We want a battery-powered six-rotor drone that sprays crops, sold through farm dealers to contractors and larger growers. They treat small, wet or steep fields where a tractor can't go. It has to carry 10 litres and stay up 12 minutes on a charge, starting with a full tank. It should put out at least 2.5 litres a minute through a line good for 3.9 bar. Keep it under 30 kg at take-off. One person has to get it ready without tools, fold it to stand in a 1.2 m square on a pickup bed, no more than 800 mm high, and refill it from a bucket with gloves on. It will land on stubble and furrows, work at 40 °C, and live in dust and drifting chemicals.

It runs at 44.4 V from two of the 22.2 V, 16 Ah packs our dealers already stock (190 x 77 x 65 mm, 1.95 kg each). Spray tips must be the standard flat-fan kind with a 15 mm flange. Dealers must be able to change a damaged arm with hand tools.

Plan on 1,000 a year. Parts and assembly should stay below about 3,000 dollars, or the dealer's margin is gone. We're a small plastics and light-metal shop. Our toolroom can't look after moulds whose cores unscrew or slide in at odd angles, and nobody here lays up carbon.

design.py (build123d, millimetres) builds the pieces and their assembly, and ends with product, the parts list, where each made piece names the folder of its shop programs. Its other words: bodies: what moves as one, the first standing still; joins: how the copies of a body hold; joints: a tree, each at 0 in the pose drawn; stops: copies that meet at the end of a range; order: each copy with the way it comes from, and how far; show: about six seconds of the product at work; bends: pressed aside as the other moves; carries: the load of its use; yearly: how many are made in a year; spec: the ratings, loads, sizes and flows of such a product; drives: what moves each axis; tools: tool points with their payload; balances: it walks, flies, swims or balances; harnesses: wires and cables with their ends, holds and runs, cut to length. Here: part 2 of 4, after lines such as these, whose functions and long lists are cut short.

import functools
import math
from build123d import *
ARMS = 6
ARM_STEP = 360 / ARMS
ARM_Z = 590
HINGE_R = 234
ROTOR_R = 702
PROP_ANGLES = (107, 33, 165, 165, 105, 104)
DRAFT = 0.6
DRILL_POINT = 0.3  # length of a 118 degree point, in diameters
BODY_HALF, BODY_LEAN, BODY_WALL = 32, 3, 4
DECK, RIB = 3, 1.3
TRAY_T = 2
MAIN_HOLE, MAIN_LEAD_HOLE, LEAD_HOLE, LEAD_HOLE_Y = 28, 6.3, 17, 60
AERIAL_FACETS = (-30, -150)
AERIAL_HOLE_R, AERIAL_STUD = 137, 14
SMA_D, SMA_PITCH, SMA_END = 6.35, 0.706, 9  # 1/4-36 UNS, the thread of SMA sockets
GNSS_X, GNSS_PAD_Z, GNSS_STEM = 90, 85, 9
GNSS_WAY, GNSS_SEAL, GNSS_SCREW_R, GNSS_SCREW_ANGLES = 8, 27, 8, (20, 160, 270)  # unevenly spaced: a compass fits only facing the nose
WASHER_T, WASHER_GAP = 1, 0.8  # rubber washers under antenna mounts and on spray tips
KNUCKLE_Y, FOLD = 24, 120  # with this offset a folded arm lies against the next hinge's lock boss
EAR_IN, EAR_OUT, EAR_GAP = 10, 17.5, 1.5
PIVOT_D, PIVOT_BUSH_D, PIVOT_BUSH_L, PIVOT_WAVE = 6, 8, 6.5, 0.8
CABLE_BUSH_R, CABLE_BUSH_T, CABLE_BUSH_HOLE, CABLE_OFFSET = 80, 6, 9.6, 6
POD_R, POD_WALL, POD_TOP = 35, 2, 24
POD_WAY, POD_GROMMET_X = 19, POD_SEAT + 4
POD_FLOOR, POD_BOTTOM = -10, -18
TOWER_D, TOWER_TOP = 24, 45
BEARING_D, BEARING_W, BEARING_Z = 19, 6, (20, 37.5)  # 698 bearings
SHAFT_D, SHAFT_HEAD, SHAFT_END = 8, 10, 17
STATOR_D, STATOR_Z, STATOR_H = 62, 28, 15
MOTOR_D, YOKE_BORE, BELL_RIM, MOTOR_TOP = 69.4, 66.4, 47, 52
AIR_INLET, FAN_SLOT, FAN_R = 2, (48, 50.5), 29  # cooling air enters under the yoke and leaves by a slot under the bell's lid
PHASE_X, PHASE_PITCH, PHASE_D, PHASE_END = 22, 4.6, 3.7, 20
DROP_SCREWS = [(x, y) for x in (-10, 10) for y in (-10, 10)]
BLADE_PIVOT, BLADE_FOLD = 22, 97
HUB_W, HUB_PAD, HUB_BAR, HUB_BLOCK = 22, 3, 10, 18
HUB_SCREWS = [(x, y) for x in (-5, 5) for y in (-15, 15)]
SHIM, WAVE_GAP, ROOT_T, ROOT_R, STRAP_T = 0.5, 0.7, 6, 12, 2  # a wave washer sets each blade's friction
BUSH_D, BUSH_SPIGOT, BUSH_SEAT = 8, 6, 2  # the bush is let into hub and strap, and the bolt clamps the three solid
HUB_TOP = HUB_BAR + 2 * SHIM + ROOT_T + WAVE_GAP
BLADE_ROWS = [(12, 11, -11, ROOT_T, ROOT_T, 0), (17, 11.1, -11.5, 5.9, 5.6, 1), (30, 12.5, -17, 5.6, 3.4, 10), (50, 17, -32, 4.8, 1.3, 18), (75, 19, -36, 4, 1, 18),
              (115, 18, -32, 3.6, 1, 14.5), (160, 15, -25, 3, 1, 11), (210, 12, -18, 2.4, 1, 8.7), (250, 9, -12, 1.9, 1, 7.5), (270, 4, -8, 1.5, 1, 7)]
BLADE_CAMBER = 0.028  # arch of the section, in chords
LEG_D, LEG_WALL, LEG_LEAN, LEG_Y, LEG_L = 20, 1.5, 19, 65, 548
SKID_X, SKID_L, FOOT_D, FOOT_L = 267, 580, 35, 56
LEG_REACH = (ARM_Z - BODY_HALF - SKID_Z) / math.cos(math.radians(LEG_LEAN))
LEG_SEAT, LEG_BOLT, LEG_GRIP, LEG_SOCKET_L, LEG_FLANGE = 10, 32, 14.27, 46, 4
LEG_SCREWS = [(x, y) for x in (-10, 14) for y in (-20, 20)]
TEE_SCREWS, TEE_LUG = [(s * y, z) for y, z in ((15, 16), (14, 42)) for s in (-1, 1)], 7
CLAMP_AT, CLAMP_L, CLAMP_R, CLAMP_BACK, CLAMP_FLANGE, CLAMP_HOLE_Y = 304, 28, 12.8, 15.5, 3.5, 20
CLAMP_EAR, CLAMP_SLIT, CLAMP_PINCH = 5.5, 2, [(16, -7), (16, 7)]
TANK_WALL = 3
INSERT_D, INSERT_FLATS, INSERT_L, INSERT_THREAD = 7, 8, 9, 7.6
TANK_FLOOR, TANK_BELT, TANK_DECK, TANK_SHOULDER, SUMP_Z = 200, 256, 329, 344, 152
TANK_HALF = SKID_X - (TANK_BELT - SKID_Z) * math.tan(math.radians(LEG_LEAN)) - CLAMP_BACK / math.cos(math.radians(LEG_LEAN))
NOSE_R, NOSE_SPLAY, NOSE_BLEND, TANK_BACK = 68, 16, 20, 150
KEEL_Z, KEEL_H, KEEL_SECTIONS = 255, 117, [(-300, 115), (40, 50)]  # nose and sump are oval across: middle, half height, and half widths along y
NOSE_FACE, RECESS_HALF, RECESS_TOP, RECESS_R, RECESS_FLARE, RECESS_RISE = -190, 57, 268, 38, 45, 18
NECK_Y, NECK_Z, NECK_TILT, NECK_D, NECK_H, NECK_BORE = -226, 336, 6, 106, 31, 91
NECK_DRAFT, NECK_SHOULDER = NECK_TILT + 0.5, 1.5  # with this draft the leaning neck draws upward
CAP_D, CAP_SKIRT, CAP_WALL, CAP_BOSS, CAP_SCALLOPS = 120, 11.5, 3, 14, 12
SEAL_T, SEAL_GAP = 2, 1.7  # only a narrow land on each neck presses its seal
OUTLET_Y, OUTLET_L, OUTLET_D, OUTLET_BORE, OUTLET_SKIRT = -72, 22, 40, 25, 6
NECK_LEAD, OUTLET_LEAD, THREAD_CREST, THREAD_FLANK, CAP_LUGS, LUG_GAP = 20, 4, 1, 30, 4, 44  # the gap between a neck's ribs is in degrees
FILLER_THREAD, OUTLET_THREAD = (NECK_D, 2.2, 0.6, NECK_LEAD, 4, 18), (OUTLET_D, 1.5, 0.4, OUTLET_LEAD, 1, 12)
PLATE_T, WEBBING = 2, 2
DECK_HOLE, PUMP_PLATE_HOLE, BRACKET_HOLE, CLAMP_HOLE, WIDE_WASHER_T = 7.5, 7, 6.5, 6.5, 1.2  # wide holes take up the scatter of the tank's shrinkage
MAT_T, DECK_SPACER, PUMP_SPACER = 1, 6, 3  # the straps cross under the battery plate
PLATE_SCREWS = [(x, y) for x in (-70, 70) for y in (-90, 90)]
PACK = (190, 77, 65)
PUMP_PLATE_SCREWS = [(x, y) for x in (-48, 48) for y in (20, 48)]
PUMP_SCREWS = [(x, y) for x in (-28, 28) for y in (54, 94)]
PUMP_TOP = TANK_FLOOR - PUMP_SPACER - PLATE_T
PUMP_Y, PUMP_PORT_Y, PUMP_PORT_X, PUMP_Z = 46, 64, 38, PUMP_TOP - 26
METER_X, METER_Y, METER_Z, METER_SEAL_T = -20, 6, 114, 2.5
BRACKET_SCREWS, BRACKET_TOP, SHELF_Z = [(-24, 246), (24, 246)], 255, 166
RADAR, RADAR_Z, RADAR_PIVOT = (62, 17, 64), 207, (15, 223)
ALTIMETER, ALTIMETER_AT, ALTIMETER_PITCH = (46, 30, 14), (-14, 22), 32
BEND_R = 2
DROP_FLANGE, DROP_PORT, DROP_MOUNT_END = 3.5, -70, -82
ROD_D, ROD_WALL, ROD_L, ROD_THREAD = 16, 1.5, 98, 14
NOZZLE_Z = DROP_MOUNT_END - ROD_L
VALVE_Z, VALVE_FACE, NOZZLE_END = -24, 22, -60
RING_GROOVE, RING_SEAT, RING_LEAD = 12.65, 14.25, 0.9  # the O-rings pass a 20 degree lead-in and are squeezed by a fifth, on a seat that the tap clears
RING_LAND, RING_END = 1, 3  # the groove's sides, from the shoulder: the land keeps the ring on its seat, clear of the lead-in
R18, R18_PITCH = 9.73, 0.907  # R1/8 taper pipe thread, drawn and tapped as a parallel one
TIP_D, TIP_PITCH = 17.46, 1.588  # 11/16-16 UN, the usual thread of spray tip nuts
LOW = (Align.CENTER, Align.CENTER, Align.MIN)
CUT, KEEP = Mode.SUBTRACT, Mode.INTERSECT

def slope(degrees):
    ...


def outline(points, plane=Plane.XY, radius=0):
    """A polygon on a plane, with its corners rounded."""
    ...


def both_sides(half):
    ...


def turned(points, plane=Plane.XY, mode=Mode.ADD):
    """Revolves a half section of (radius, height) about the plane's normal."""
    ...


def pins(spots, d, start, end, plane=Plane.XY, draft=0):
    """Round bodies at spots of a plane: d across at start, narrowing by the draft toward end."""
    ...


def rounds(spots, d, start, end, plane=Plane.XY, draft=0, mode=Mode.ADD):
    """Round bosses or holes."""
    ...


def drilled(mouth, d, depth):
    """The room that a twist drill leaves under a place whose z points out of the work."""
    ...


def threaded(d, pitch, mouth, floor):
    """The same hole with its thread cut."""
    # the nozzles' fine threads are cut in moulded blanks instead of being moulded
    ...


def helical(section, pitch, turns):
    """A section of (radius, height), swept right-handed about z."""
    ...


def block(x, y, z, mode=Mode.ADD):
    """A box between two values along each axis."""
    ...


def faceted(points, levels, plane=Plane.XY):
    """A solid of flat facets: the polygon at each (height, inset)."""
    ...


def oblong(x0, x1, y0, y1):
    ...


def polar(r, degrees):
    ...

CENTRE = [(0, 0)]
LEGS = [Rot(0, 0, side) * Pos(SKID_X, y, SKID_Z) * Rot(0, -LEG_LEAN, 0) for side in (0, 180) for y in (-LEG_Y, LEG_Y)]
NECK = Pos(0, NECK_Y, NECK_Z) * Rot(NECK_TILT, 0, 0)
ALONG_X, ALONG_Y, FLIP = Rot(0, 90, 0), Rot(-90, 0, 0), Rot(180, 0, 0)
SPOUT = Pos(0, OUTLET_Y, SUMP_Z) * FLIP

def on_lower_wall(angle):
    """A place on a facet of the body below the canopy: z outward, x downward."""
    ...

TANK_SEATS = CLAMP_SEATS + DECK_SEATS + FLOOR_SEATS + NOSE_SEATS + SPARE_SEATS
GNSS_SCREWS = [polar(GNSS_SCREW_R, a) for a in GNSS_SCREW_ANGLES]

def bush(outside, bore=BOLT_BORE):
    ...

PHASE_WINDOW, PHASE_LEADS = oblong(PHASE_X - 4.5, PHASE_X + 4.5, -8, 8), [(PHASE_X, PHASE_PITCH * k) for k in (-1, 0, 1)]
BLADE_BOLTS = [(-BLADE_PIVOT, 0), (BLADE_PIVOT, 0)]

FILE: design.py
def hub_levels():
    """The hub's outline up to each height: bolting pad, bar under the blades, and the block that stops them."""
    with BuildSketch() as bar:
        SlotCenterToCenter(2 * BLADE_PIVOT, HUB_W)
    with BuildSketch() as pad:
        SlotCenterToCenter(2 * BLADE_PIVOT, HUB_W)
        RectangleRounded(HUB_BLOCK, HUB_W + 17, 3)
        fillet([v for v in pad.vertices() if abs(v.X) < 10 and abs(v.Y) < HUB_W / 2 + 1], 4.5)
    with BuildSketch() as stop:
        RectangleRounded(HUB_BLOCK, HUB_W, 4)
    return [(pad.sketch, HUB_PAD), (bar.sketch, HUB_BAR), (stop.sketch, HUB_TOP)]


def make_propeller_hub():
    with BuildPart() as p:
        for sketch, height in hub_levels():
            extrude(sketch, height)
        rounds(CENTRE, SHAFT_HEAD + 0.1, 0, HUB_TOP, mode=CUT)
        rounds(HUB_SCREWS, 3.2, 0, HUB_PAD, mode=CUT)
        rounds(BLADE_BOLTS, 4, 0, HUB_BAR, mode=CUT)
        rounds(BLADE_BOLTS, BUSH_SPIGOT, HUB_BAR - BUSH_SEAT, HUB_BAR, mode=CUT)
    return p.part


def make_propeller_strap():
    with BuildPart() as p:
        with BuildSketch():
            SlotCenterToCenter(2 * BLADE_PIVOT, HUB_W)
            Circle(4, mode=CUT)
            with Locations(*BLADE_BOLTS):
                Circle(BUSH_SPIGOT / 2, mode=CUT)
        extrude(amount=STRAP_T)
    return p.part


def blade_section(x, lead, trail, thick, edge, pitch):
    """A cambered aerofoil with rounded edges; at the root these are as thick as its middle, and it is flat."""
    shape = [(0, 0), (0.08, 0.6), (0.3, 1), (0.6, 0.75), (1, 0)]
    foil = 1 - edge / ROOT_T
    arch, bulge = BLADE_CAMBER * (lead - trail) * foil, (ROOT_R - BLADE_ROWS[0][1]) * edge / ROOT_T

    def at(y, z):
        return Vector(x, y, z + y * slope(pitch))

    def side(way):
        return [at(lead + (trail - lead) * f, arch * h + way * (edge / 2 + (0.5 + 0.28 * way * foil) * (thick - edge) * h)) for f, h in shape]

    top, bottom, knots = side(1), side(-1), [0, 0.14, 0.38, 0.66, 1]
    return Wire([Edge.make_spline(top, parameters=knots), Edge.make_spline([top[-1], at(trail - bulge, 0), bottom[-1]], parameters=[0, 0.5, 1]),
                 Edge.make_spline(bottom[::-1], parameters=[1 - k for k in knots[::-1]]), Edge.make_spline([bottom[0], at(lead + bulge, 0), top[0]], parameters=[0, 0.5, 1])])


@functools.cache
def make_blade_ccw():
    """The eye's full section runs on into the aerofoil without a step."""
    start, half, *_ = BLADE_ROWS[0]
    with BuildSketch(Plane.YZ) as root:
        with BuildLine():
            Polyline((half, ROOT_T / 2), (0, ROOT_T / 2), (0, -ROOT_T / 2), (half, -ROOT_T / 2))
            Spline((half, -ROOT_T / 2), (ROOT_R, 0), (half, ROOT_T / 2))
        make_face()
    with BuildPart() as p:
        revolve(root.sketch, Axis.Z, 180)
        for turn in (0, 180):
            extrude(root.sketch.rotate(Axis.Z, turn), start, dir=(1, 0, 0))
        add(Solid.make_loft([blade_section(*row) for row in BLADE_ROWS]))
        rounds(CENTRE, BUSH_D + 0.2, -ROOT_T, ROOT_T, mode=CUT)
    return p.part


def make_blade_cw():
    with BuildPart() as p:
        add(make_blade_ccw())
        mirror(about=Plane.XZ, mode=Mode.REPLACE)
    return p.part


BUSH_L, SPIGOT_R, SPIGOT_L = HUB_TOP - HUB_BAR, BUSH_SPIGOT / 2 - 0.03, BUSH_SEAT - 0.2
BUSH_END = [(SPIGOT_R, -SPIGOT_L), (SPIGOT_R, 0), (BUSH_D / 2, 0)]


def make_blade_bush():
    return bush([*BUSH_END, *[(r, BUSH_L - z) for r, z in reversed(BUSH_END)]])


# ---------------------------------------------------------------- landing gear

LEG_FLANGE_PLANE = Plane(Rot(0, LEG_LEAN, 0))
LEG_FLANGE_PLAN = [(-17, -21), (-13, -25), (15, -25), (19, -21), (19, 21), (15, 25), (-13, 25), (-17, 21)]
LEG_GATE_X, LEG_GATE_Z = -17.6, 3.6


@functools.cache
def leg_socket_casting():
    """A tube along the leg under a flange that lies flat on the body."""
    with BuildPart() as p:
        add(faceted(LEG_FLANGE_PLAN, [(10, -0.4), (-16, 0.5)]))
        split(bisect_by=LEG_FLANGE_PLANE.offset(-LEG_FLANGE))
        block((LEG_GATE_X, -15), (-11, 11), (LEG_GATE_Z, 10))  # a flat for the gate
        rounds(CENTRE, 26.4, 6, -LEG_SOCKET_L, draft=0.8)
        add(faceted(oblong(-4.5, 4.5, -14.6, 14.6), [(6, 0), (-LEG_BOLT - 5, 0.4)]))
        split(bisect_by=LEG_FLANGE_PLANE, keep=Keep.BOTTOM)
        turned([(0, -LEG_SOCKET_L), (9.7, -LEG_SOCKET_L), (8.7, -LEG_SEAT - 0.4), (7.6, -LEG_SEAT - 0.4), (8.4, 6), (0, 6)], mode=CUT)
    return p.part


def make_leg_socket():
    with BuildPart() as p:
        add(leg_socket_casting())
        turned([(0, -LEG_SOCKET_L), (10.55, -LEG_SOCKET_L), (10.05, 0.5 - LEG_SOCKET_L), (10.05, -LEG_SEAT), (0, DRILL_POINT * 20.1 - LEG_SEAT)], mode=CUT)
        rounds(LEG_SCREWS, 4.5, 1, -LEG_FLANGE - 1, LEG_FLANGE_PLANE, mode=CUT)
        rounds([(0, -LEG_BOLT)], 4.2, -20, 20, Plane.XZ, mode=CUT)
    return p.part


def make_leg():
    with BuildPart() as p:
        rounds(CENTRE, LEG_D, 0, -LEG_L)
        rounds(CENTRE, LEG_D - 2 * LEG_WALL, 0, -LEG_L, mode=CUT)
        rounds([(0, LEG_SEAT - LEG_BOLT)], 4.2, -20, 20, Plane.XZ, mode=CUT)
    return p.part


def make_skid():
    with BuildPart() as p:
        Cylinder(LEG_D / 2, SKID_L)
        Cylinder(LEG_D / 2 - LEG_WALL, SKID_L, mode=CUT)
    return p.part


TEE_HALF, TEE_TOP, TEE_SEAT = 25, 52, LEG_REACH - LEG_SEAT - LEG_L
TEE_SLIT = [(0, -0.7), (60, -1.3), (60, 1.3), (0, 0.7)]
TEE_UP, TEE_ALONG = Plane((0, 0, 0), x_dir=(1, 0, 0), z_dir=(0, 1, 0)), Plane((0, 0, 0), x_dir=(0, 1, 0), z_dir=(1, 0, 0))


@functools.cache
def tee_moulding():
    """Wraps the skid, and is slit up the leg so that four screws draw it onto both: x along the skid, y up the leg."""
    with BuildPart() as p:
        turned([(0, -TEE_HALF), (10.5, -TEE_HALF), (13, 0.5 - TEE_HALF), (13, TEE_HALF - 0.5), (10.5, TEE_HALF), (0, TEE_HALF)], TEE_ALONG)
        turned([(0, 0), (12.8, 0), (12.8, TEE_TOP - 0.5), (10.5, TEE_TOP), (0, TEE_TOP)], TEE_UP)
        for s in (1, -1):
            rounds(TEE_SCREWS, 9, 0, s * TEE_LUG, draft=1)
            rounds(TEE_SCREWS, 7.4, s * TEE_LUG, s * 14, draft=-1, mode=CUT)
        turned([(0, -TEE_HALF), (9.8, -TEE_HALF), (9.5, 0), (9.8, TEE_HALF), (0, TEE_HALF)], TEE_ALONG, CUT)
        turned([(0, 0), (8, 0), (8.2, TEE_SEAT), (9.4, TEE_SEAT + 0.5), (9.8, TEE_TOP), (0, TEE_TOP)], TEE_UP, CUT)
        extrude(outline(TEE_SLIT, Plane.YZ), 30, both=True, mode=CUT)
    return p.part


def make_skid_tee():
    with BuildPart() as p:
        add(tee_moulding())
        rounds(CENTRE, LEG_D, -30, 30, TEE_ALONG, mode=CUT)
        add(drilled(TEE_UP.offset(TEE_TOP).location, LEG_D, TEE_TOP - TEE_SEAT), mode=CUT)
        rounds(TEE_SCREWS, 3.4, -TEE_LUG, TEE_LUG, mode=CUT)
    return p.part


FOOT_BORE = [(10.6, 0), (9.75, 1), (9.75, FOOT_L - 6)]


def make_skid_cap():
    with BuildPart() as p:
        Cylinder(FOOT_D / 2, FOOT_L, align=LOW)
        fillet(p.edges().sort_by(Axis.Z)[-1], 9)
        fillet(p.edges().sort_by(Axis.Z)[0], 5)
        turned([(0, 0), *FOOT_BORE, (0, FOOT_BORE[-1][1])], mode=CUT)
    return p.part


def clamp_section():
    """A collar with ears, and a flange toward the tank."""
    with BuildSketch() as s:
        Circle(CLAMP_R)
        Polygon(*oblong(1 - CLAMP_BACK, 0, -9, 9), align=None)
        Polygon(*oblong(-CLAMP_BACK, CLAMP_FLANGE - CLAMP_BACK, -CLAMP_HOLE_Y - 7, CLAMP_HOLE_Y + 7), align=None)
        Polygon(*oblong(0, 20, -CLAMP_EAR, CLAMP_EAR), align=None)
        fillet(s.vertices(), 1)
        Circle(LEG_D / 2, mode=CUT)
    return s.sketch


def make_tank_clamp():
    with BuildPart() as p:
        extrude(clamp_section(), CLAMP_L / 2, both=True)
        block((0, 22), (-CLAMP_SLIT / 2, CLAMP_SLIT / 2), (-CLAMP_L, CLAMP_L), CUT)
        rounds([(-CLAMP_HOLE_Y, 0), (CLAMP_HOLE_Y, 0)], CLAMP_HOLE, -20, 0, Plane.YZ, mode=CUT)
        rounds(CLAMP_PINCH, 3.4, 0, 10, Plane.XZ, mode=CUT)
        rounds(CLAMP_PINCH, 3, 0, -10, Plane.XZ, mode=CUT)
    return p.part


# ---------------------------------------------------------------- tank and spray line

def creases(solid):
    """The edges at which two faces meet at an angle, each with the two faces' normals."""
    normals = {}
    for face in solid.faces():
        for edge in face.edges():
            normals.setdefault(edge, []).append(face.normal_at(edge @ 0.5))
    return {edge: n for edge, n in normals.items() if len(n) == 2 and n[0].get_angle(n[1]) > 5}


def ridges(solid):
    """The creases that stand out."""
    return [edge for edge, (a, b) in creases(solid).items() if not solid.is_inside(edge @ 0.5 + (a - b).normalized() * 0.3)]


def softened(solid, radius, grow):
    solid = solid.fillet(radius, solid.edges()).solid()
    return solid.offset_3d([], grow) if grow else solid


def blended(shape, radius):
    """Rounds every crease that a cut or a union has left."""
    return shape.solid().fillet(radius, list(creases(shape.solid()))).solid()


def prism(points, plane, radius, grow):
    """A rounded outline, drawn right through the tank."""
    with BuildSketch(plane) as s:
        Polygon(*points, align=None)
        fillet(s.vertices(), radius)
        if grow:
            offset(amount=grow)
    return Solid.extrude(s.sketch.face().moved(Pos(plane.z_dir * -350)), plane.z_dir * 700)


def tank_nose(depth):
    """Round under the filler, the nose widens toward the flanks, and runs on under the belly as the sump."""
    r, tail = NOSE_R - depth, KEEL_SECTIONS[-1][0]
    x, y = polar(r, -NOSE_SPLAY)
    with BuildPart() as p:
        for station, half in KEEL_SECTIONS:
            with BuildSketch(Plane((0, station, KEEL_Z), x_dir=(0, 0, 1), z_dir=(0, 1, 0))):
                Ellipse(KEEL_H - depth, half - depth)
        loft(ruled=True)
        with BuildSketch(Plane((0, NECK_Y, 0))):
            with BuildLine():
                ThreePointArc((-x, y), (0, -r), (x, y))
                Polyline(*both_sides([(x, y), (x + (280 - y) * slope(NOSE_SPLAY), 280)]))
            make_face()
        extrude(amount=400, mode=KEEP)
        fillet([edge for edge in creases(p.solid()) if edge.center().Y < tail - 1], 30 - depth)
    side = [(-330, 198), (-108, SUMP_Z), (-34, SUMP_Z), (26, 228), (-90, TANK_DECK + 8), (-330, TANK_DECK + 8)]
    return blended(p.part & prism(side, Plane.YZ, 24, -depth), 18 - depth)


def radar_recess(depth):
    """An arch with a flat back, which flares toward the front."""
    with BuildPart() as p:
        for ahead in (-depth, 115):
            wider, higher = (ahead * slope(a) + depth / math.cos(math.radians(a)) for a in (RECESS_FLARE, RECESS_RISE))
            with BuildSketch(Plane.XZ.offset(ahead - NOSE_FACE)) as s:
                Polygon(*both_sides([(RECESS_HALF + wider, 60), (RECESS_HALF + wider, RECESS_TOP + higher)]), align=None)
                fillet(s.vertices().group_by(Axis.Y)[-1], RECESS_R + wider)
        loft(ruled=True)
        fillet([edge for edge in p.edges().group_by(Axis.Y)[-1] if edge.center().Z > 61], 10 + depth)
    return p.solid()


def neck_form(thread, height, draft, depth, shoulder=0):
    """A drafted neck, which has the root diameter at its thread; a shoulder under the thread makes its foot wider."""
    def side(z, wider=0):
        return (thread[0] / 2 + wider - depth - (z - thread[-1]) * slope(draft), z)

    step = thread[-1] - 4.5 - depth / 3
    with BuildPart() as p:
        turned([(0, -20), side(-20, shoulder), *([side(step - 2 * shoulder, shoulder), side(step)] if shoulder else []), side(height - depth), (0, height - depth)])
        fillet(p.edges().sort_by(Axis.Z)[-1], 4 - depth)
    return p.solid()


def thread_rib(foot, crest, lead, seat, degrees):
    """A rib that stands from one radius to another. Its middle passes +y at the height seat, soon after it begins."""
    half, before = THREAD_CREST / 2 + abs(crest - foot) * slope(THREAD_FLANK), (360 / CAP_LUGS - LUG_GAP) / 2
    z = seat - lead * before / 360
    return helical([(foot, z - half), (crest, z - THREAD_CREST / 2), (crest, z + THREAD_CREST / 2), (foot, z + half)], lead, degrees / 360).rotate(Axis.Z, 90 - before)


def neck_thread(d, depth, play, lead, starts, seat):
    """The ribs are stripped from the mould as the warm neck shrinks away from it."""
    rib = thread_rib(d / 2 - 0.7, d / 2 + depth, lead, seat, 360 / starts - LUG_GAP)
    return [rib.rotate(Axis.Z, 360 * k / starts + 45) for k in range(starts)]


def cap_thread(d, depth, play, lead, starts, seat):
    """A cap's thread is a ring of short lugs that draw on the neck's ribs from below. Returns the lugs, and the windows in the roof through which they are cored."""
    # the thread is interrupted so that it draws without an unscrewing core
    crest, bore, half, lugs, windows = d / 2 + play, d / 2 + depth + play, 0.12 * d, [], []
    for k in range(CAP_LUGS):
        z, turn = seat - THREAD_CREST - (depth - play) * slope(THREAD_FLANK) + lead * (k % (CAP_LUGS / starts)) / CAP_LUGS, 360 * k / CAP_LUGS + 45
        sector = faceted(oblong(-half, half, d / 4, d), [(z - 5, 5 * slope(3)), (z + 25, -25 * slope(3))])
        section = Wire.make_polygon([(crest - 0.2, 0, z), (bore + 0.1, 0, z), (bore + 0.1 + 25 * slope(DRAFT), 0, z + 25), (crest - 0.2 - 25 * slope(3), 0, z + 25)])
        window = Solid.revolve(Face(section).moved(Pos(0, 0, -1)), 360, Axis.Z) & sector
        lugs.append((thread_rib(bore + 0.4, crest, lead, z, 360 / CAP_LUGS - LUG_GAP) & sector).solid().rotate(Axis.Z, turn))
        windows.append(window.solid().split(Plane((0, 0, z), z_dir=(lead, 0, math.pi * d))).rotate(Axis.Z, turn))
    return lugs, windows


def cap_bore(d, depth, play, mouth, roof):
    """The half section of a cap's drafted bore."""
    r = d / 2 + depth + play + 0.05
    return [(0, mouth), (r, mouth), (r - (roof - mouth) * slope(DRAFT), roof)]


@functools.cache
def tank_form(depth):
    """The tank's shape at a depth under its skin."""
    belt = both_sides([(40, -188), (TANK_HALF, -106), (TANK_HALF, 104), (105, TANK_BACK)])
    hull = faceted(belt, [(TANK_FLOOR, 86), (242, 6), (TANK_BELT, 0), (390, (390 - TANK_BELT) * slope(LEG_LEAN))])
    bay = both_sides([(101, TANK_DECK), (112, TANK_SHOULDER), (200, TANK_SHOULDER), (200, 420)])
    waist = softened(Solid.extrude(outline([(143, -15), (223, -47), (223, 47), (143, 15)], Plane.XY.offset(272)).face(), (-24, 0, 98)), 6, depth)
    form = blended(softened(hull, 10, -depth) + tank_nose(depth), NOSE_BLEND + depth)
    form = blended(form - radar_recess(depth), 8 - depth)
    form = blended(form - prism(bay, Plane.XZ, 10, depth), 8 - depth)
    form = blended(form - waist - waist.rotate(Axis.Z, 180), 5 - depth)
    necks = [neck_form(FILLER_THREAD, NECK_H, NECK_DRAFT, depth, NECK_SHOULDER).moved(NECK), neck_form(OUTLET_THREAD, OUTLET_L, 1, depth).moved(SPOUT)]
    return blended(form + necks, 2 + depth)


def insert_form():
    """The outside of a blind insert: a round neck flush with the wall, and behind it a hexagon that can neither turn nor pull out."""
    hexagon = [polar(INSERT_FLATS / math.sqrt(3), 60 * k) for k in range(6)]
    return faceted(hexagon, [(-INSERT_L, 0), (-TANK_WALL, 0)]) + pins(CENTRE, INSERT_D, -TANK_WALL, 0)


def tank_inside():
    """The room for the liquid: the wall runs on unbroken over each insert."""
    across = INSERT_FLATS + 2 * TANK_WALL
    dome = faceted([polar(across / math.sqrt(3), 60 * k) for k in range(6)], [(-INSERT_L - TANK_WALL, 0), (0, 0)])
    dome = dome.fillet(3.5, dome.edges().group_by(Axis.Z)[0]) + pins(CENTRE, across + 4.5, -2, -5, draft=45)
    return tank_form(TANK_WALL) - [dome.moved(seat) for seat in TANK_SEATS]


def tank_outside():
    threads = [rib.moved(place) for place, sizes in ((NECK, FILLER_THREAD), (SPOUT, OUTLET_THREAD)) for rib in neck_thread(*sizes)]
    return tank_form(0) + threads - [insert_form().moved(seat) for seat in TANK_SEATS]


def make_tank():
    outside, inside = tank_outside(), tank_inside()
    with BuildPart() as p:
        add(outside)
        add(inside, mode=CUT)
        rounds(CENTRE, NECK_BORE, NECK_H - 5, NECK_H, Plane(NECK), mode=CUT)
        rounds(CENTRE, OUTLET_BORE, OUTLET_L - 5, OUTLET_L, Plane(SPOUT), mode=CUT)
    return p.part


CAP_ROOF = NECK_H + SEAL_GAP
CAP_TOP, SEAL_SEAT = CAP_ROOF + CAP_WALL, NECK_BORE - 3
BUTTON_D, BUTTON_T, BUTTON_PEG = 22, 2.5, 6


def make_filler_cap():
    """A low screw cap with shallow scallops, four sunk fields and a boss for the tether. A rib under its roof holds the seal."""
    lugs, windows = cap_thread(*FILLER_THREAD)
    with BuildPart() as p:
        rounds(CENTRE, CAP_D, CAP_SKIRT, CAP_TOP, draft=1)
        fillet(p.edges().sort_by(Axis.Z)[-1], 2.5)
        rounds([polar(CAP_D / 2 + 29.2, 360 * (k + 0.5) / CAP_SCALLOPS) for k in range(CAP_SCALLOPS)], 60, CAP_SKIRT + 3, CAP_TOP, draft=-1, mode=CUT)
        rounds(CENTRE, CAP_BOSS, CAP_TOP, CAP_TOP + BUTTON_T, draft=2)
        rib = [(SEAL_SEAT / 2, CAP_ROOF), (SEAL_SEAT / 2 - 0.05, CAP_ROOF - 3), (SEAL_SEAT / 2 - 1.45, CAP_ROOF - 3), (SEAL_SEAT / 2 - 1.5, CAP_ROOF)]
        turned([*cap_bore(*FILLER_THREAD[:3], CAP_SKIRT, CAP_ROOF), *rib, (4.6, CAP_ROOF), (4.5, CAP_TOP), (0, CAP_TOP)], mode=CUT)
        with BuildSketch(Plane.XY.offset(CAP_TOP)):
            Circle(50)
            Circle(19, mode=CUT)
            Rectangle(16, CAP_D, mode=CUT)
            Rectangle(CAP_D, 16, mode=CUT)
        extrude(amount=-0.5, mode=CUT)
        rounds(CENTRE, BUTTON_PEG, CAP_ROOF, CAP_TOP + BUTTON_T, mode=CUT)
        add(windows, mode=CUT)
        add(lugs)
    return p.part


def make_cap_button():
    """The head of the cap's boss, welded on over the tether's eye; it holds the vent."""
    with BuildPart() as p:
        turned([(0.75, -BUTTON_T), (BUTTON_PEG / 2 - 0.1, -BUTTON_T), (BUTTON_PEG / 2, 0), (BUTTON_D / 2, 0), (BUTTON_D / 2 - 0.1, BUTTON_T - 0.6),
                (BUTTON_D / 2 - 0.7, BUTTON_T), (0.75, BUTTON_T)])
    return p.part


TETHER_Z, TETHER_OUT, TETHER_HALF, TETHER_T, TETHER_RISE = 6.5, CAP_D / 2 + 2, 7, 2, 16
TETHER_FOOT, TETHER_TOE, TETHER_HOLE, TETHER_SCREWS = 16, TETHER_OUT + 5.5, 3.2, [(x, -TETHER_OUT - 1.5) for x in (-12, 12)]
BAND_Z, BAND_SLOT, BAND_BORE = (1.5, CAP_SKIRT - 1), (26, 3), NECK_D + 2 * NECK_SHOULDER + 2.8


def make_tether_ring():
    """A slotted band that is stretched over the filler neck, with a tab for the tether."""
    with BuildPart() as p:
        rounds(CENTRE, BAND_BORE + 5, *BAND_Z)
        block((-TETHER_FOOT, TETHER_FOOT), (-TETHER_TOE, 0), (TETHER_Z, TETHER_Z + 2.5))
        rounds(CENTRE, BAND_BORE, *BAND_Z, draft=NECK_DRAFT, mode=CUT)
        rounds(TETHER_SCREWS, TETHER_HOLE, *BAND_Z, mode=CUT)
        with BuildSketch(Plane.YZ), Locations((0, sum(BAND_Z) / 2)):
            SlotOverall(*BAND_SLOT)
        extrude(amount=NECK_D, both=True, mode=CUT)
    return p.part


def make_cap_tether():
    """A foot that is screwed to the ring, a strap up the cap's side, a bow that lets the cap rise off its thread, and an eye in which the cap's boss turns."""
    foot, eye = TETHER_Z + 2.5, CAP_TOP + TETHER_T / 2
    with BuildPart() as p:
        with BuildSketch(Plane.YZ):
            with BuildLine():
                FilletPolyline((-TETHER_OUT, foot + 1.5), (-TETHER_OUT, eye + TETHER_RISE), (-40, eye + TETHER_RISE), (-19, eye), (0, eye), radius=12)
                offset(amount=TETHER_T / 2)
            make_face()
        extrude(amount=TETHER_HALF, both=True)
        block((-TETHER_FOOT, TETHER_FOOT), (-TETHER_TOE, -NECK_D / 2), (foot, foot + 2.5))
        rounds(CENTRE, CAP_D + 1, foot, foot + 2.5, mode=CUT)
        rounds(CENTRE, BUTTON_D + 2, CAP_TOP, CAP_TOP + TETHER_T)
        rounds(TETHER_SCREWS, TETHER_HOLE, foot, foot + 2.5, mode=CUT)
        rounds(CENTRE, CAP_BOSS + 0.4, CAP_TOP, CAP_TOP + TETHER_T, mode=CUT)
    return p.part


def flat_ring(bore, outside, thickness):
    with BuildPart() as p:
        with BuildSketch():
            Circle(outside / 2)
            Circle(bore / 2, mode=CUT)
        extrude(amount=thickness)
    return p.part


def make_filler_seal():
    """Stretched over the rib in the cap."""
    return flat_ring(SEAL_SEAT - 1, NECK_D - 3, SEAL_T)


def make_antenna_seal():
    with BuildPart() as p:
        add(flat_ring(GNSS_WAY, GNSS_SEAL, WASHER_T))
        rounds(GNSS_SCREWS, 3.2, 0, WASHER_T, mode=CUT)
    return p.part


def make_meter_seal():
    """Lies on the floor of the tee's G1/4 port, where the flow meter's spigot squeezes it by a fifth."""
    return flat_ring(6, 12, METER_SEAL_T)


def make_tip_seal():
    return flat_ring(7, 15, WASHER_T)


def make_outlet_seal():
    return flat_ring(OUTLET_BORE - 1, OUTLET_D - 2, SEAL_T)


G14 = 13.16  # G1/4 pipe thread, 19 turns to the inch
G14_PITCH = 1.337
OUTLET_ROOF = OUTLET_L + SEAL_GAP
OUTLET_TOP, OUTLET_PORT, OUTLET_CAP_R = OUTLET_ROOF + CAP_WALL, OUTLET_ROOF + 9, 25.2


def outlet_cap_moulding():
    lugs, windows = cap_thread(*OUTLET_THREAD)
    r, port = OUTLET_CAP_R, G14 / 2 - 1
    with BuildPart() as p:
        turned([*cap_bore(*OUTLET_THREAD[:3], OUTLET_SKIRT, OUTLET_ROOF)[1:], (port, OUTLET_ROOF), (port - 0.1, OUTLET_PORT), (9.8, OUTLET_PORT), (10, OUTLET_TOP),
                (r - 1.3, OUTLET_TOP), (r - 0.3, OUTLET_TOP - 1), (r, OUTLET_SKIRT)])
        rounds([polar(r + 1.4, 20 * k + 10) for k in range(18)], 4, OUTLET_SKIRT + 3, OUTLET_PORT, draft=-1, mode=CUT)
        add(windows, mode=CUT)
        add(lugs)
    return p.part


def make_outlet_cap():
    with BuildPart() as p:
        add(outlet_cap_moulding())
        rounds(CENTRE, G14, OUTLET_ROOF, OUTLET_PORT, mode=CUT)
    return p.part

def make_battery_plate():
    half, strap_y = PACK[0] / 2, PACK[1] + WEBBING / 2
    with BuildPart() as p:
        with BuildSketch() as s:
            Polygon(*both_sides([(half, -98), (half, 100), (60, 118)]), align=None)
            fillet(s.vertices(), 8)
            for side in (-1, 1):
                with Locations(*[(side * 40, y) for y in range(-56, 57, 14)]):
                    SlotOverall(50, 5, rotation=side * 25, mode=CUT)
                with Locations(*[(side * x, y) for x in (78, 86) for y in (-68, 0, 68)]):
                    SlotOverall(28, 3, rotation=90, mode=CUT)
                with Locations((0, side * strap_y)):
                    SlotOverall(20.6, 3, mode=CUT)
            with Locations((0, -45), (0, 0), (0, 45)):
                SlotOverall(28, 3, rotation=90, mode=CUT)
            with Locations(*PLATE_SCREWS):
                Circle(DECK_HOLE / 2, mode=CUT)
        extrude(amount=PLATE_T)
    return p.part


def make_battery_mat():
    """Keeps the packs from sliding and from chafing on the slots."""
    with BuildPart() as p:
        with BuildSketch():
            RectangleRounded(PACK[0] - 4, 2 * PACK[1] - 4, 4)
        extrude(amount=MAT_T)
    return p.part


def flange(plane, width, length):
    """A square bend and its leg. The plane's origin is where the bend starts, on the inside; x runs on, y is the way the leg points."""
    with BuildSketch(plane) as s:
        with Locations((0, BEND_R)):
            Circle(BEND_R + PLATE_T)
            Circle(BEND_R, mode=CUT)
        Polygon(*oblong(0, 10, -10, BEND_R), align=None, mode=KEEP)
        Polygon(*oblong(BEND_R, BEND_R + PLATE_T, BEND_R, length), align=None)
    extrude(s.sketch, width / 2, both=True)


PUMP_PLATE_PLAN = both_sides([(57, METER_Y + PLATE_T + BEND_R), (57, 58), (35, 102)])
METER_TAB = (106, PUMP_TOP - METER_Z + 12)
# The corners that come off the leg, as x and depth under the plate
METER_TAPER = [[(s * METER_TAB[0] / 2, 10), (s * 60, 10), (s * 60, METER_TAB[1]), (METER_X + s * 14, METER_TAB[1])][::s] for s in (1, -1)]


def make_pump_plate():
    """Carries the pump; the flow meter passes through its leg. z = 0 is the underside."""
    with BuildPart() as p:
        extrude(outline(PUMP_PLATE_PLAN, radius=4), PLATE_T)
        flange(Plane((0, PUMP_PLATE_PLAN[0][1], 0), x_dir=(0, -1, 0), z_dir=(1, 0, 0)), *METER_TAB)
        for corner in METER_TAPER:
            extrude(outline(corner, Plane(ALONG_Y)), METER_Y + PLATE_T + 1, mode=CUT)
        rounds(PUMP_PLATE_SCREWS, PUMP_PLATE_HOLE, 0, PLATE_T, mode=CUT)
        rounds(PUMP_SCREWS, 4.5, 0, PLATE_T, mode=CUT)
        rounds([(METER_X, METER_Z - PUMP_TOP)], 13.5, 0, -20, Plane.XZ, mode=CUT)
    return p.part


BRACKET_EDGE, BRACKET_FOOT = RADAR[0] / 2 - BEND_R, SHELF_Z + PLATE_T + BEND_R
BRACKET_PLAN = both_sides([(36, BRACKET_FOOT), (36, 192), (BRACKET_EDGE, 199), (BRACKET_EDGE, 232), (36, 236), (36, BRACKET_TOP - 3), (33, BRACKET_TOP)])
BRACKET_EAR, BRACKET_SHELF = (14, 20), (72, 32)


def make_radar_bracket():
    """A back plate with two ears for the obstacle radar and a shelf for the height radar. y is the height, z points forward."""
    with BuildPart() as p:
        extrude(outline(BRACKET_PLAN), PLATE_T)
        for s in (-1, 1):
            flange(Plane((s * BRACKET_EDGE, RADAR_PIVOT[1], PLATE_T), x_dir=(s, 0, 0), z_dir=(0, -s, 0)), *BRACKET_EAR)
        flange(Plane((0, BRACKET_FOOT, PLATE_T), x_dir=(0, -1, 0), z_dir=(-1, 0, 0)), *BRACKET_SHELF)
        rounds(BRACKET_SCREWS, BRACKET_HOLE, 0, PLATE_T, mode=CUT)
        rounds([RADAR_PIVOT[::-1]], 4.5, -40, 40, Plane.YZ, mode=CUT)
        rounds([(ALTIMETER_AT[0] + s * ALTIMETER_PITCH / 2, ALTIMETER_AT[1]) for s in (-1, 1)], 3.4, -SHELF_Z, -SHELF_Z - PLATE_T, Plane.XZ, mode=CUT)
    return p.part


DROP_OUTLINE = [(6.3, DROP_MOUNT_END - 11), (ROD_THREAD / 2, DROP_MOUNT_END - 10.3), (ROD_THREAD / 2, DROP_MOUNT_END), (9, DROP_MOUNT_END), (10, DROP_MOUNT_END + 2),
                (10, POD_BOTTOM - DROP_FLANGE), (18, POD_BOTTOM - DROP_FLANGE), (18, POD_BOTTOM)]
DROP_HOLLOW = 38


def make_drop_mount():
    """Bolted under a pod. The liquid enters by an R1/8 side port, sealed in its thread, and leaves down the rod."""
    with BuildPart() as p:
        turned([(0, DROP_OUTLINE[0][1]), *DROP_OUTLINE, (0, POD_BOTTOM)])
        turned(oblong(RING_GROOVE / 2, 8, DROP_MOUNT_END - RING_END, DROP_MOUNT_END - RING_LAND), mode=CUT)
        rounds(CENTRE, 15, POD_BOTTOM, POD_BOTTOM - DROP_HOLLOW, mode=CUT)
        add(drilled(Pos(0, 0, DROP_OUTLINE[0][1]) * FLIP, 7, DROP_PORT + 5 - DROP_OUTLINE[0][1]), mode=CUT)
        rounds([(0, DROP_PORT)], R18, -1, -12, Plane.XZ, mode=CUT)
        rounds(DROP_SCREWS, 3.4, POD_BOTTOM, POD_BOTTOM - DROP_FLANGE, mode=CUT)
    return p.part


ROD_MOUTH = [(RING_SEAT / 2 + RING_LEAD * slope(20), 0), (RING_SEAT / 2, RING_LEAD), (RING_SEAT / 2, RING_END)]


def make_drop_rod():
    with BuildPart() as p:
        rounds(CENTRE, ROD_D, 0, ROD_L)
        rounds(CENTRE, ROD_D - 2 * ROD_WALL, 0, ROD_L, mode=CUT)
        for mouth in (Plane.XY, Plane(Pos(0, 0, ROD_L) * FLIP)):
            turned([(0, 0), *ROD_MOUTH, (ROD_THREAD / 2, RING_END), (ROD_THREAD / 2, 13), (0, 13)], mouth, CUT)
    return p.part


def nozzle_bores():
    return pins(CENTRE, 7, 10, VALVE_Z + 4, draft=DRAFT) + pins(CENTRE, 9.2, NOZZLE_END, VALVE_Z - 4, draft=DRAFT)


def make_nozzle_body():
    """The liquid comes down to a weir, passes it under the anti-drip valve's diaphragm, and goes on to the tip."""
    side = Plane.YZ.shift_origin((0, 0, VALVE_Z))
    with BuildPart() as chambers:
        rounds(CENTRE, 16.4, VALVE_FACE, -4.4, side, 1)
        extrude(outline([(-5, VALVE_Z - 1.5), (VALVE_FACE, VALVE_Z - 1), (VALVE_FACE, VALVE_Z + 1), (-5, VALVE_Z + 1.5)], Plane.XZ), 10, both=True, mode=CUT)
    with BuildPart() as p:
        turned([(0, 10), (6.3, 10), (ROD_THREAD / 2, 9.3), (ROD_THREAD / 2, 0), (10, 0), (10, -3), (7.5, -4), (7.5, -47),
                (TIP_D / 2, -48), (TIP_D / 2, NOZZLE_END + 0.9), (TIP_D / 2 - 0.9, NOZZLE_END), (0, NOZZLE_END)])
        turned(oblong(RING_GROOVE / 2, 8, RING_LAND, RING_END), mode=CUT)
        turned([(0, -8.5), (8, -8), (11, -5), (11, VALVE_FACE - 0.7), (10.3, VALVE_FACE), (0, VALVE_FACE)], side)
        add(chambers.part, mode=CUT)
        add(nozzle_bores(), mode=CUT)
    return p.part


TIP_THREAD = (TIP_D, TIP_PITCH, 11, -2)


def nozzle_nut(bore):
    """A winged nut that presses the tip's flange on its seal; the skirt shields the tip."""
    top = TIP_THREAD[2]
    with BuildPart() as p:
        turned([(0, -10), (10.5, -10), (11.4, -8), (12, top), (0, top)])
        add(faceted(oblong(-20, 20, -2.2, 2.2), [(top, 0), (-6, 0.6)]))
        rounds([polar(12, a) for a in (45, 90, 135, 225, 270, 315)], 4.6, top, -6, draft=2)
        turned([(0, top), *bore, (6.25, -2), (6.2, -5), (8.4, -5), (8.8, -10), (0, -10)], mode=CUT)
    return p.part


def make_nozzle_cap():
    return nozzle_nut(threaded(*TIP_THREAD))


# ---------------------------------------------------------------- bought parts, by their outer sizes

def cap_screw(d, length):
    head = {3: 5.5, 4: 7, 5: 8.5}[d]
    with BuildPart() as p:
        turned([(0, -length), (0.38 * d, -length), (d / 2, 0.12 * d - length), (d / 2, 0), (head / 2, 0), (head / 2, d), (0, d)])
        with BuildSketch(Plane.XY.offset(d)):
            RegularPolygon(0.4 * d, 6, major_radius=False)
        extrude(amount=-0.55 * d, mode=CUT)
    return p.part


def button_screw(d, length):
    with BuildPart() as p:
        turned([(0, -length), (0.38 * d, -length), (d / 2, 0.12 * d - length), (d / 2, 0), (0.95 * d, 0), (0.95 * d, 0.08 * d), (0.86 * d, 0.22 * d), (0.4 * d, 0.55 * d), (0, 0.55 * d)])
        with BuildSketch(Plane.XY.offset(0.55 * d)):
            RegularPolygon(0.31 * d, 6, major_radius=False)
        extrude(amount=-0.35 * d, mode=CUT)
    return p.part


def tapping_screw(length):
    with BuildPart() as p:
        turned([(0, -length), (0.3, -length), (1.45, 2.3 - length), (1.45, 0), (2.75, 0), (2.75, 1.4), (1.8, 2.4), (0, 2.4)])
        block((-1.4, 1.4), (-0.35, 0.35), (1.2, 3), CUT)
        block((-0.35, 0.35), (-1.4, 1.4), (1.2, 3), CUT)
    return p.part


POD_GRIP, STUB_GRIP = 5.3, 4.9


def rivet(grip):
    head = [(2.8, 0), (2.45, 0.85), (1.5, 1.6), (0, 1.9)]
    with BuildPart() as p:
        turned([*[(r, -grip - z) for r, z in reversed(head)], (1.6, -grip), (1.6, 0), *head])
    return p.part


PIVOT_THREAD = (-2 * EAR_OUT, -2 * EAR_OUT - 9.5)


def make_pivot_bolt():
    """A shoulder screw to ISO 7379: both ears bear on its ground shank."""
    r, (shoulder, tip) = PIVOT_D / 2 - 0.02, PIVOT_THREAD
    with BuildPart() as p:
        turned([(0, tip), (1.9, tip), (2.5, tip + 0.6), (2.5, shoulder), (r, shoulder), (r, 0), (5, 0), (5, 4), (4.5, 4.5), (0, 4.5)])
        with BuildSketch(Plane.XY.offset(4.5)):
            RegularPolygon(1.5, 6, major_radius=False)
        extrude(amount=-2.5, mode=CUT)
    return p.part


def nut(d, flats, height, collar=0):
    with BuildPart() as p:
        with BuildSketch():
            RegularPolygon(flats / 2, 6, major_radius=False)
        extrude(amount=height)
        if collar:
            rounds(CENTRE, 0.94 * flats, height, collar, draft=14)
        rounds(CENTRE, d, 0, 20, mode=CUT)
    return p.part


def heat_set_insert(d, hole, length):
    with BuildPart() as p:
        turned(oblong(d / 2, hole / 2, -length, 0))
    return p.part


def o_ring(bore, cord):
    with BuildPart() as p:
        Torus((bore + cord) / 2, cord / 2)
    return p.part


def bearing_ring(bore, outside, ball, mode):
    """A ring of a 698 bearing: the outer one with its shields and its row of balls, which runs in the inner one's groove."""
    with BuildPart() as p:
        add(flat_ring(bore, outside, BEARING_W))
        with Locations((0, 0, BEARING_W / 2)):
            Torus((SHAFT_D + BEARING_D) / 4, ball / 2, mode=mode)
    return p.part


def make_shaft_clip():
    with BuildPart() as p:
        add(flat_ring(6, 12, 0.7))
        block((0, 7), (-2.6, 2.6), (0, 1), CUT)
    return p.part


def make_tank_insert():
    with BuildPart() as p:
        add(insert_form())
        rounds(CENTRE, 5, 0, -INSERT_THREAD, mode=CUT)
    return p.part


def grommet(hole):
    r = hole / 2
    with BuildPart() as p:
        turned([(r - 2, -1.5), (r + 1, -1.5), (r + 1, 0), (r, 0), (r, DECK), (r + 1, DECK), (r, DECK + 1.5), (r - 2, DECK + 1.5)])
    return p.part


BOOT_L, BOOT_BORE = 18, 16.9


def make_main_grommet():
    """Its sleeve grips the battery leads, so that unplugging doesn't pull on the board."""
    r, bore = MAIN_HOLE / 2, BOOT_BORE / 2
    with BuildPart() as p:
        add(grommet(MAIN_HOLE))
        turned([(r - 2, -1.5), (r - 2.5, -6), (bore, 4 - BOOT_L), (bore, -BOOT_L), (bore + 2.5, -BOOT_L), (r, -6), (r + 0.5, -1.5)])
    return p.part


def make_stator():
    """24 wound teeth on a laminated ring, and the starts of its three leads."""
    with BuildPart() as p:
        turned(oblong(TOWER_D / 2 + 0.02, STATOR_D / 2, STATOR_Z, STATOR_Z + STATOR_H))
        turned([(18, STATOR_Z), (19, STATOR_Z - 2.5), (28, STATOR_Z - 2.5), (29, STATOR_Z), (29, STATOR_Z + STATOR_H), (28, STATOR_Z + STATOR_H + 2),
                (19, STATOR_Z + STATOR_H + 2), (18, STATOR_Z + STATOR_H)])
        with BuildSketch(), PolarLocations(26, 24, 7.5):
            Rectangle(12, 1.2)
        extrude(amount=MOTOR_TOP, mode=CUT)
        rounds(PHASE_LEADS, PHASE_D, PHASE_END, STATOR_Z - 2.5)
    return p.part


def make_magnet_ring():
    """A steel yoke lined with 28 magnets."""
    with BuildPart() as p:
        with BuildSketch(Plane.XY.offset(STATOR_Z)):
            Circle(YOKE_BORE / 2 + 0.5)
            Circle(STATOR_D / 2 + 0.4, mode=CUT)
            with PolarLocations(YOKE_BORE / 2, 28):
                Rectangle(6, 1, mode=CUT)
        extrude(amount=STATOR_H)
        turned(oblong(YOKE_BORE / 2, MOTOR_D / 2, POD_TOP + AIR_INLET, BELL_RIM))
    return p.part


def case(length, width, height, radius=3):
    with BuildPart() as p:
        with BuildSketch():
            RectangleRounded(length, width, radius)
        extrude(amount=height)
        chamfer(p.edges().group_by(Axis.Z)[-1], 1)
    return p.part


def avionics(size, sockets):
    """A cased unit with shrouded sockets (side, y, z, width) on its ends."""
    with BuildPart() as p:
        add(case(*size))
        for side, y, z, width in sockets:
            with Locations((side * size[0] / 2, y, z)):
                Box(2, width + 2, 6.5)
    return p.part


def make_satellite_antenna():
    with BuildPart() as p:
        turned([(GNSS_WAY / 2, 0), (27, 0), (34, 4), (34, 9), (31, 12), (20, 14), (0, 14), (0, 10), (GNSS_WAY / 2, 10)])
        rounds(GNSS_SCREWS, 3, 0, 6, mode=CUT)
    return p.part


def make_status_lamp():
    """A ribbed lens on a frame; its lead leaves by the spigot. z leaves the body's wall, x points down."""
    face = [(-7, -16), (7, -12), (7, 12), (-7, 16)]
    with BuildPart() as p:
        extrude(outline(face, radius=2.5), 2)
        add(faceted(face, [(2, 1.5), (4, 2.2)]))
        for y in range(-9, 10, 3):
            block((-7, 7), (y - 0.4, y + 0.4), (3.5, 4), CUT)
        rounds(CENTRE, 6, 0, -AERIAL_STUD)
    return p.part


AERIAL_REACH, AERIAL_L, AERIAL_LEAN = 24, 128, 12


def make_aerial_socket():
    with BuildPart() as p:
        with BuildSketch():
            RegularPolygon(4.5, 6, major_radius=False)
        extrude(amount=2)
        turned([(0, -AERIAL_STUD), (3, -AERIAL_STUD), (3, 0), (SMA_D / 2, 0), (SMA_D / 2, SMA_END), (0, SMA_END)])
    return p.part


def make_aerial_nut():
    """The aerial's knurled coupling nut: it turns on the stem, and draws its collar against the socket while the whip is held downward."""
    with BuildPart() as p:
        turned([(SMA_D / 2, 3), (5.5, 3), (5.5, SMA_END + 4), (2.05, SMA_END + 4), (2.05, SMA_END + 2), (SMA_D / 2, SMA_END + 2)])
        rounds([polar(5.8, 30 * k) for k in range(12)], 1.4, 4, SMA_END + 4, mode=CUT)
    return p.part


def make_radio_aerial():
    """A whip on an elbow; z leaves the body's wall, x points down."""
    with BuildPart() as p:
        turned([(0, SMA_END), (2.6, SMA_END), (2.6, SMA_END + 2), (2, SMA_END + 2), (2, SMA_END + 4.5), (5.5, SMA_END + 4.5), (5.5, AERIAL_REACH + 5),
                (4, AERIAL_REACH + 7), (0, AERIAL_REACH + 7)])
        turned([(0, 0), (4.5, 0), (4.5, 30), (5.5, 32), (4.5, AERIAL_L - 2), (3, AERIAL_L), (0, AERIAL_L)], Plane(Pos(0, 0, AERIAL_REACH) * Rot(0, 90 - BODY_LEAN - AERIAL_LEAN, 0)))
    return p.part


def make_battery_pack():
    """The charger's balance lead lies against one end, with its JST XH plug of seven pins."""
    x = PACK[0] / 2
    with BuildPart() as p:
        Box(*PACK, align=LOW)
        fillet(p.edges(), 3)
        block((x, x + 1.5), (-30, -18), (38, 60))
        block((x, x + 5.7), (-34, -14), (30, 38))
    return p.part


def webbing(span, height, width):
    """A strap drawn tight round span x height; z = 0 is its inner bottom."""
    with BuildPart() as p:
        extrude(outline(oblong(-span / 2 - WEBBING, span / 2 + WEBBING, -WEBBING, height + WEBBING), Plane.XZ, 2), width / 2, both=True)
        block((-span / 2, span / 2), (-width, width), (0, height), CUT)
    return p.part


def make_pump():
    """129 x 76 x 52: valve head with two G1/4 ports and a bypass valve, foot, and motor can. The origin is on its axis, at the head."""
    with BuildPart() as p:
        extrude(outline(oblong(-26, 26, -26, 26), Plane.XZ, 8), -56)
        turned([(0, 56), (23, 56), (23, 74), (25, 76), (25, 120), (22, 123), (0, 123)], Plane(ALONG_Y))
        extrude(outline(oblong(-34, 34, 2, 54), Plane.XY.offset(18), 4), 8)
        rounds([(x, z) for x in (-20, 20) for z in (-20, 0, 12)] + [(0, -20)], 5.5, 0, 2, Plane.XZ, 20)  # the head's screws
        rounds(CENTRE, 14, 0, 6, Plane.XZ, 3)  # the bypass valve's cap
        rounds([(PUMP_PORT_Y - PUMP_Y, 0)], 20, -PUMP_PORT_X, PUMP_PORT_X, Plane.YZ)
        for s in (-1, 1):
            rounds([(PUMP_PORT_Y - PUMP_Y, 0)], G14, s * PUMP_PORT_X, s * (PUMP_PORT_X - 11), Plane.YZ, mode=CUT)
        rounds([(PUMP_PORT_Y - PUMP_Y, 0)], 8, -PUMP_PORT_X, PUMP_PORT_X, Plane.YZ, mode=CUT)
        rounds([(x, y - PUMP_Y) for x, y in PUMP_SCREWS], 4, 18, 26, mode=CUT)
        turned([(0, 60), (4.03, 60), (4.03, 80), (21, 80), (21, 116), (4.03, 116), (4.03, 123), (0, 123)], Plane(ALONG_Y), CUT)
    return p.part


def make_pump_rotor():
    with BuildPart() as p:
        turned([(0, 60.1), (4, 60.1), (4, 80.1), (20, 80.1), (20, 115.9), (4, 115.9), (4, 122), (0, 122)], Plane(ALONG_Y))
    return p.part


def push_in_elbow(thread, hose, reach, stud=8):
    """A swivel elbow: its thread points to -z, the hose leaves along x at the height reach."""
    r, mouth = hose / 2 + 3, Plane.YZ.shift_origin((0, 0, reach))
    with BuildPart() as p:
        turned([(0, -stud), (thread / 2, -stud), (thread / 2, 0), (r - 1, 0), (r - 1, reach + r - 3), (r - 3, reach + r - 1), (0, reach + r - 1)])
        with BuildSketch():
            RegularPolygon(max(r, thread / 2 + 1.5), 6, major_radius=False)
        extrude(amount=3)
        turned([(0, 0), (r - 1.5, 0), (r - 1.5, r), (r, r + 1), (r, 2 * hose - 3), (r - 1.5, 2 * hose - 3), (r - 1.5, 2 * hose - 1.5), (r, 2 * hose - 1.5), (r, 2 * hose), (0, 2 * hose)], mouth)
        rounds(CENTRE, 0.6 * hose, -stud, reach + 1, mode=CUT)
        rounds(CENTRE, 0.65 * hose, 0, 2 * hose, mouth, mode=CUT)
    return p.part


BIG_REACH, SMALL_REACH, LONG_REACH = 14, 11, 50
ELBOW_MOUTH, TAIL_KNEE, TAIL_L = 22, 20, 46


def make_suction_elbow():
    """A long threaded elbow: its spigot points to -z, its socket along x."""
    mouth = Plane.YZ.shift_origin((0, 0, LONG_REACH))
    with BuildPart() as p:
        turned([(0, -8), (G14 / 2, -8), (G14 / 2, 0), (8, 0), (8, LONG_REACH + 6), (6, LONG_REACH + 8), (0, LONG_REACH + 8)])
        with BuildSketch():
            RegularPolygon(8.5, 6, major_radius=False)
        extrude(amount=6)
        turned([(0, 0), (7.5, 0), (7.5, 9), (9.5, 10), (9.5, ELBOW_MOUTH), (0, ELBOW_MOUTH)], mouth)
        rounds(CENTRE, 8, -8, LONG_REACH + 4.5, mode=CUT)
        turned([(0, 0), (3.8, 0), (3.8, ELBOW_MOUTH - 10), (G14 / 2, ELBOW_MOUTH - 10), (G14 / 2, ELBOW_MOUTH), (0, ELBOW_MOUTH)], mouth, CUT)
    return p.part


def make_hose_elbow():
    """A swivel elbow: its thread points to -z, and the hose leaves along x, gripped by a union nut."""
    mouth = Plane.YZ.shift_origin((0, 0, TAIL_KNEE))
    with BuildPart() as p:
        turned([(0, -8), (G14 / 2, -8), (G14 / 2, 0), (8, 0), (8, 5), (12, 8), (12, TAIL_KNEE + 8), (9, TAIL_KNEE + 11), (0, TAIL_KNEE + 11)])
        with BuildSketch():
            RegularPolygon(8.5, 6, major_radius=False)
        extrude(amount=4)
        turned([(0, 0), (7, 0), (7, 18), (10, 20), (10, TAIL_L - 6), (8, TAIL_L), (0, TAIL_L)], mouth)
        rounds([polar(10.6, 45 * k + 20) for k in range(8)], 2.4, 23, TAIL_L, mouth, mode=CUT)
        rounds(CENTRE, 8.4, -8, TAIL_KNEE + 5, mode=CUT)
        rounds(CENTRE, 7.8, 0, TAIL_L, mouth, mode=CUT)
    return p.part


def push_in_run(half):
    """Two 8 mm push-in mouths back to back, along x."""
    end = [(5.5, 4), (7, 6), (7, half - 3), (5.5, half - 3), (5.5, half - 1.5), (7, half - 1.5), (7, half), (2.5, half)]
    turned([*end, *[(r, -z) for r, z in reversed(end)]], Plane.YZ)


def make_hose_union():
    with BuildPart() as p:
        push_in_run(17)
    return p.part


def make_hose_tee():
    """Its female G1/4 branch points to +y."""
    with BuildPart() as p:
        push_in_run(22)
        turned([(0, 0), (5, 0), (5, 7), (9, 8), (9, 20), (0, 20)], Plane(ALONG_Y))
        turned([(0, 0), (2.4, 0), (2.4, 9), (G14 / 2, 9), (G14 / 2, 20), (0, 20)], Plane(ALONG_Y), CUT)
        rounds(CENTRE, 5, -22, 22, Plane.YZ, mode=CUT)
    return p.part


METER_L = 58


def make_flow_meter():
    """A turbine meter along y: a G1/4 spigot at the outlet, a push-in mouth at the inlet."""
    with BuildPart() as p:
        turned([(0, -11), (G14 / 2, -11), (G14 / 2, 0), (9, 0), (9, 4), (7.5, 4), (7.5, METER_L), (0, METER_L)], Plane(ALONG_Y))
        rounds([(0, 26)], 34, -10, 14)
        rounds([(x, 26 + y) for x in (-13, 13) for y in (-13, 13)], 7, 0, 14)  # the lugs of its lid
        rounds(CENTRE, 5, -11, METER_L, Plane(ALONG_Y), mode=CUT)
    return p.part


def make_strainer():
    with BuildPart() as p:
        turned([(9, 0), (12, 0), (12, 2), (11, 2), (10, 26), (0, 26), (0, 25), (9, 25)])
        for plane in (Plane.XZ, Plane.YZ):
            extrude(outline(oblong(-3, 3, 5, 22), plane), 15, both=True, mode=CUT)
    return p.part


def make_check_valve():
    """The end cap of an anti-drip valve, with its diaphragm and spring."""
    with BuildPart() as p:
        turned([(11, -9), (14, -9), (14, 9), (9, 12), (8, 24), (0, 24), (0, 4), (8.2, 4), (8.2, 0), (11, 0)])
        rounds([polar(15, 30 * k) for k in range(12)], 4, -9, 12, mode=CUT)
    return p.part


def make_spray_tip():
    """A flat-fan tip with the usual 15 mm flange of ISO 8169 holders."""
    with BuildPart() as p:
        turned([(3, 0), (7.5, 0), (7.5, -2), (6, -2), (6, -10), (3.5, -14), (0.7, -14), (0.7, -11), (3, -9)])
        extrude(outline([(0, -12), (1.2, -14), (-1.2, -14)], Plane.YZ), 7, both=True, mode=CUT)
    return p.part


def make_obstacle_radar():
    with BuildPart() as p:
        add(case(RADAR[0], RADAR[2], RADAR[1], 4))
        for s in (-1, 1):
            rounds([(RADAR_PIVOT[1] - RADAR_Z, RADAR[1] / 2)], 4, s * RADAR[0] / 2, s * (RADAR[0] / 2 - 10), Plane.YZ, mode=CUT)
    return p.part


def make_height_radar():
    with BuildPart() as p:
        add(case(*ALTIMETER, 6))
        rounds([(-ALTIMETER_PITCH / 2, 0), (ALTIMETER_PITCH / 2, 0)], 3, 0, 8, mode=CUT)
    return p.part


# ---------------------------------------------------------------- places

BODY = Pos(0, 0, ARM_Z)
ARM = [BODY * Rot(0, 0, ARM_STEP * k) for k in range(ARMS)]
HINGE = [a * Pos(HINGE_R, 0, 0) for a in ARM]
KNUCKLE, LOCK = ([h * Pos(0, y, 0) for h in HINGE] for y in (KNUCKLE_Y, -KNUCKLE_Y))
POD = [a * Pos(ROTOR_R, 0, 0) for a in ARM]
CABLE_BUSH = [a * Pos(CABLE_BUSH_R, 0, 0) * ALONG_X for a in ARM]
POD_GROMMET = [at * Pos(POD_GROMMET_X, 0, 0) * ALONG_X for at in POD]
ROTOR = [Pos(pod.position) * Rot(0, 0, angle) for pod, angle in zip(POD, PROP_ANGLES)]
HUB = [r * Pos(0, 0, MOTOR_TOP) for r in ROTOR]
PIVOT = [h * Rot(0, 0, a) * Pos(BLADE_PIVOT, 0, 0) for h in HUB for a in (0, 180)]
SPRAY_ARMS, DRY_ARMS, FRONT_ARMS = (0, 3), (1, 2, 4, 5), (4, 5)
DROP = [Pos(POD[k].position) for k in SPRAY_ARMS]
NOZZLE = [d * Pos(0, 0, NOZZLE_Z) * Rot(0, 0, a) for d, a in zip(DROP, (-90, 0))]
DROP_ELBOW = [d * Pos(0, 10, DROP_PORT) * ALONG_Y * Rot(0, 0, a) for d, a in zip(DROP, (-140, -40))]
LEG_TOP = [leg * Pos(0, 0, LEG_REACH) for leg in LEGS]
TEE = [leg * Plane.YZ.location for leg in LEGS]
CLAMP = [leg * Pos(0, 0, CLAMP_AT) for leg in LEGS]
TRAY = BODY * Pos(0, 0, BODY_HALF)
PAD_T = 3
CONTROLLER, POWER_MODULE, RECEIVER = (TRAY * Pos(0, y, TRAY_T + PAD_T) for y in (0, 48, -52))
CONTROLLER_SIZE, POWER_MODULE_SIZE, RECEIVER_SIZE = (72, 48, 22), (53, 34, 15), (51, 41, 13)
CONTROLLER_SOCKETS = {"motors": (1, -12, 5, 12), "radio": (-1, -15, 5, 7), "bus": (-1, 12, 5, 7), "supply": (1, 14, 5, 10), "gnss 1": (-1, 0, 15, 7), "gnss 2": (1, 0, 15, 7),
                      "lamp": (1, 15, 15, 7), "flow": (-1, 15, 15, 7)}
POWER_MODULE_SOCKETS = {"in": (-1, 0, 7, 11), "out": (1, 4, 7, 10)}
RECEIVER_SOCKETS = {"data": (-1, 10, 6, 7), "aerial 1": (1, -10, 6, 3), "aerial 2": (-1, -10, 6, 3)}
GNSS = [BODY * Pos(x, 0, GNSS_PAD_Z + WASHER_GAP) for x in (-GNSS_X, GNSS_X)]
AERIAL = [BODY * on_lower_wall(a) for a in AERIAL_FACETS]
PANEL = BODY * on_lower_wall(-90)
OUTLET = Pos(0, OUTLET_Y, SUMP_Z - OUTLET_ROOF)
PUMP = Pos(0, PUMP_Y, PUMP_Z)
SUMP_ELBOW = OUTLET * Pos(0, 0, -9) * Rot(0, 0, 72) * FLIP
SUCTION_ELBOW = Pos(PUMP_PORT_X, PUMP_PORT_Y, PUMP_Z) * ALONG_X * Rot(0, 0, -90)
HOSE_ELBOW = SUCTION_ELBOW * Pos(ELBOW_MOUTH, 0, LONG_REACH) * ALONG_X * Rot(0, 0, 48)
DELIVERY_ELBOW = Pos(-PUMP_PORT_X, PUMP_PORT_Y, PUMP_Z) * Rot(0, -90, 0) * Rot(0, 0, 80)
METER = Pos(METER_X, METER_Y + PLATE_T, METER_Z)
HOSE_TEE = Pos(METER_X, METER_Y - 20, METER_Z)
UNION = Pos(-223, 0, 444) * Rot(0, -83, 0)
BRACKET = Pos(0, NOSE_FACE, 0) * Rot(90, 0, 0)
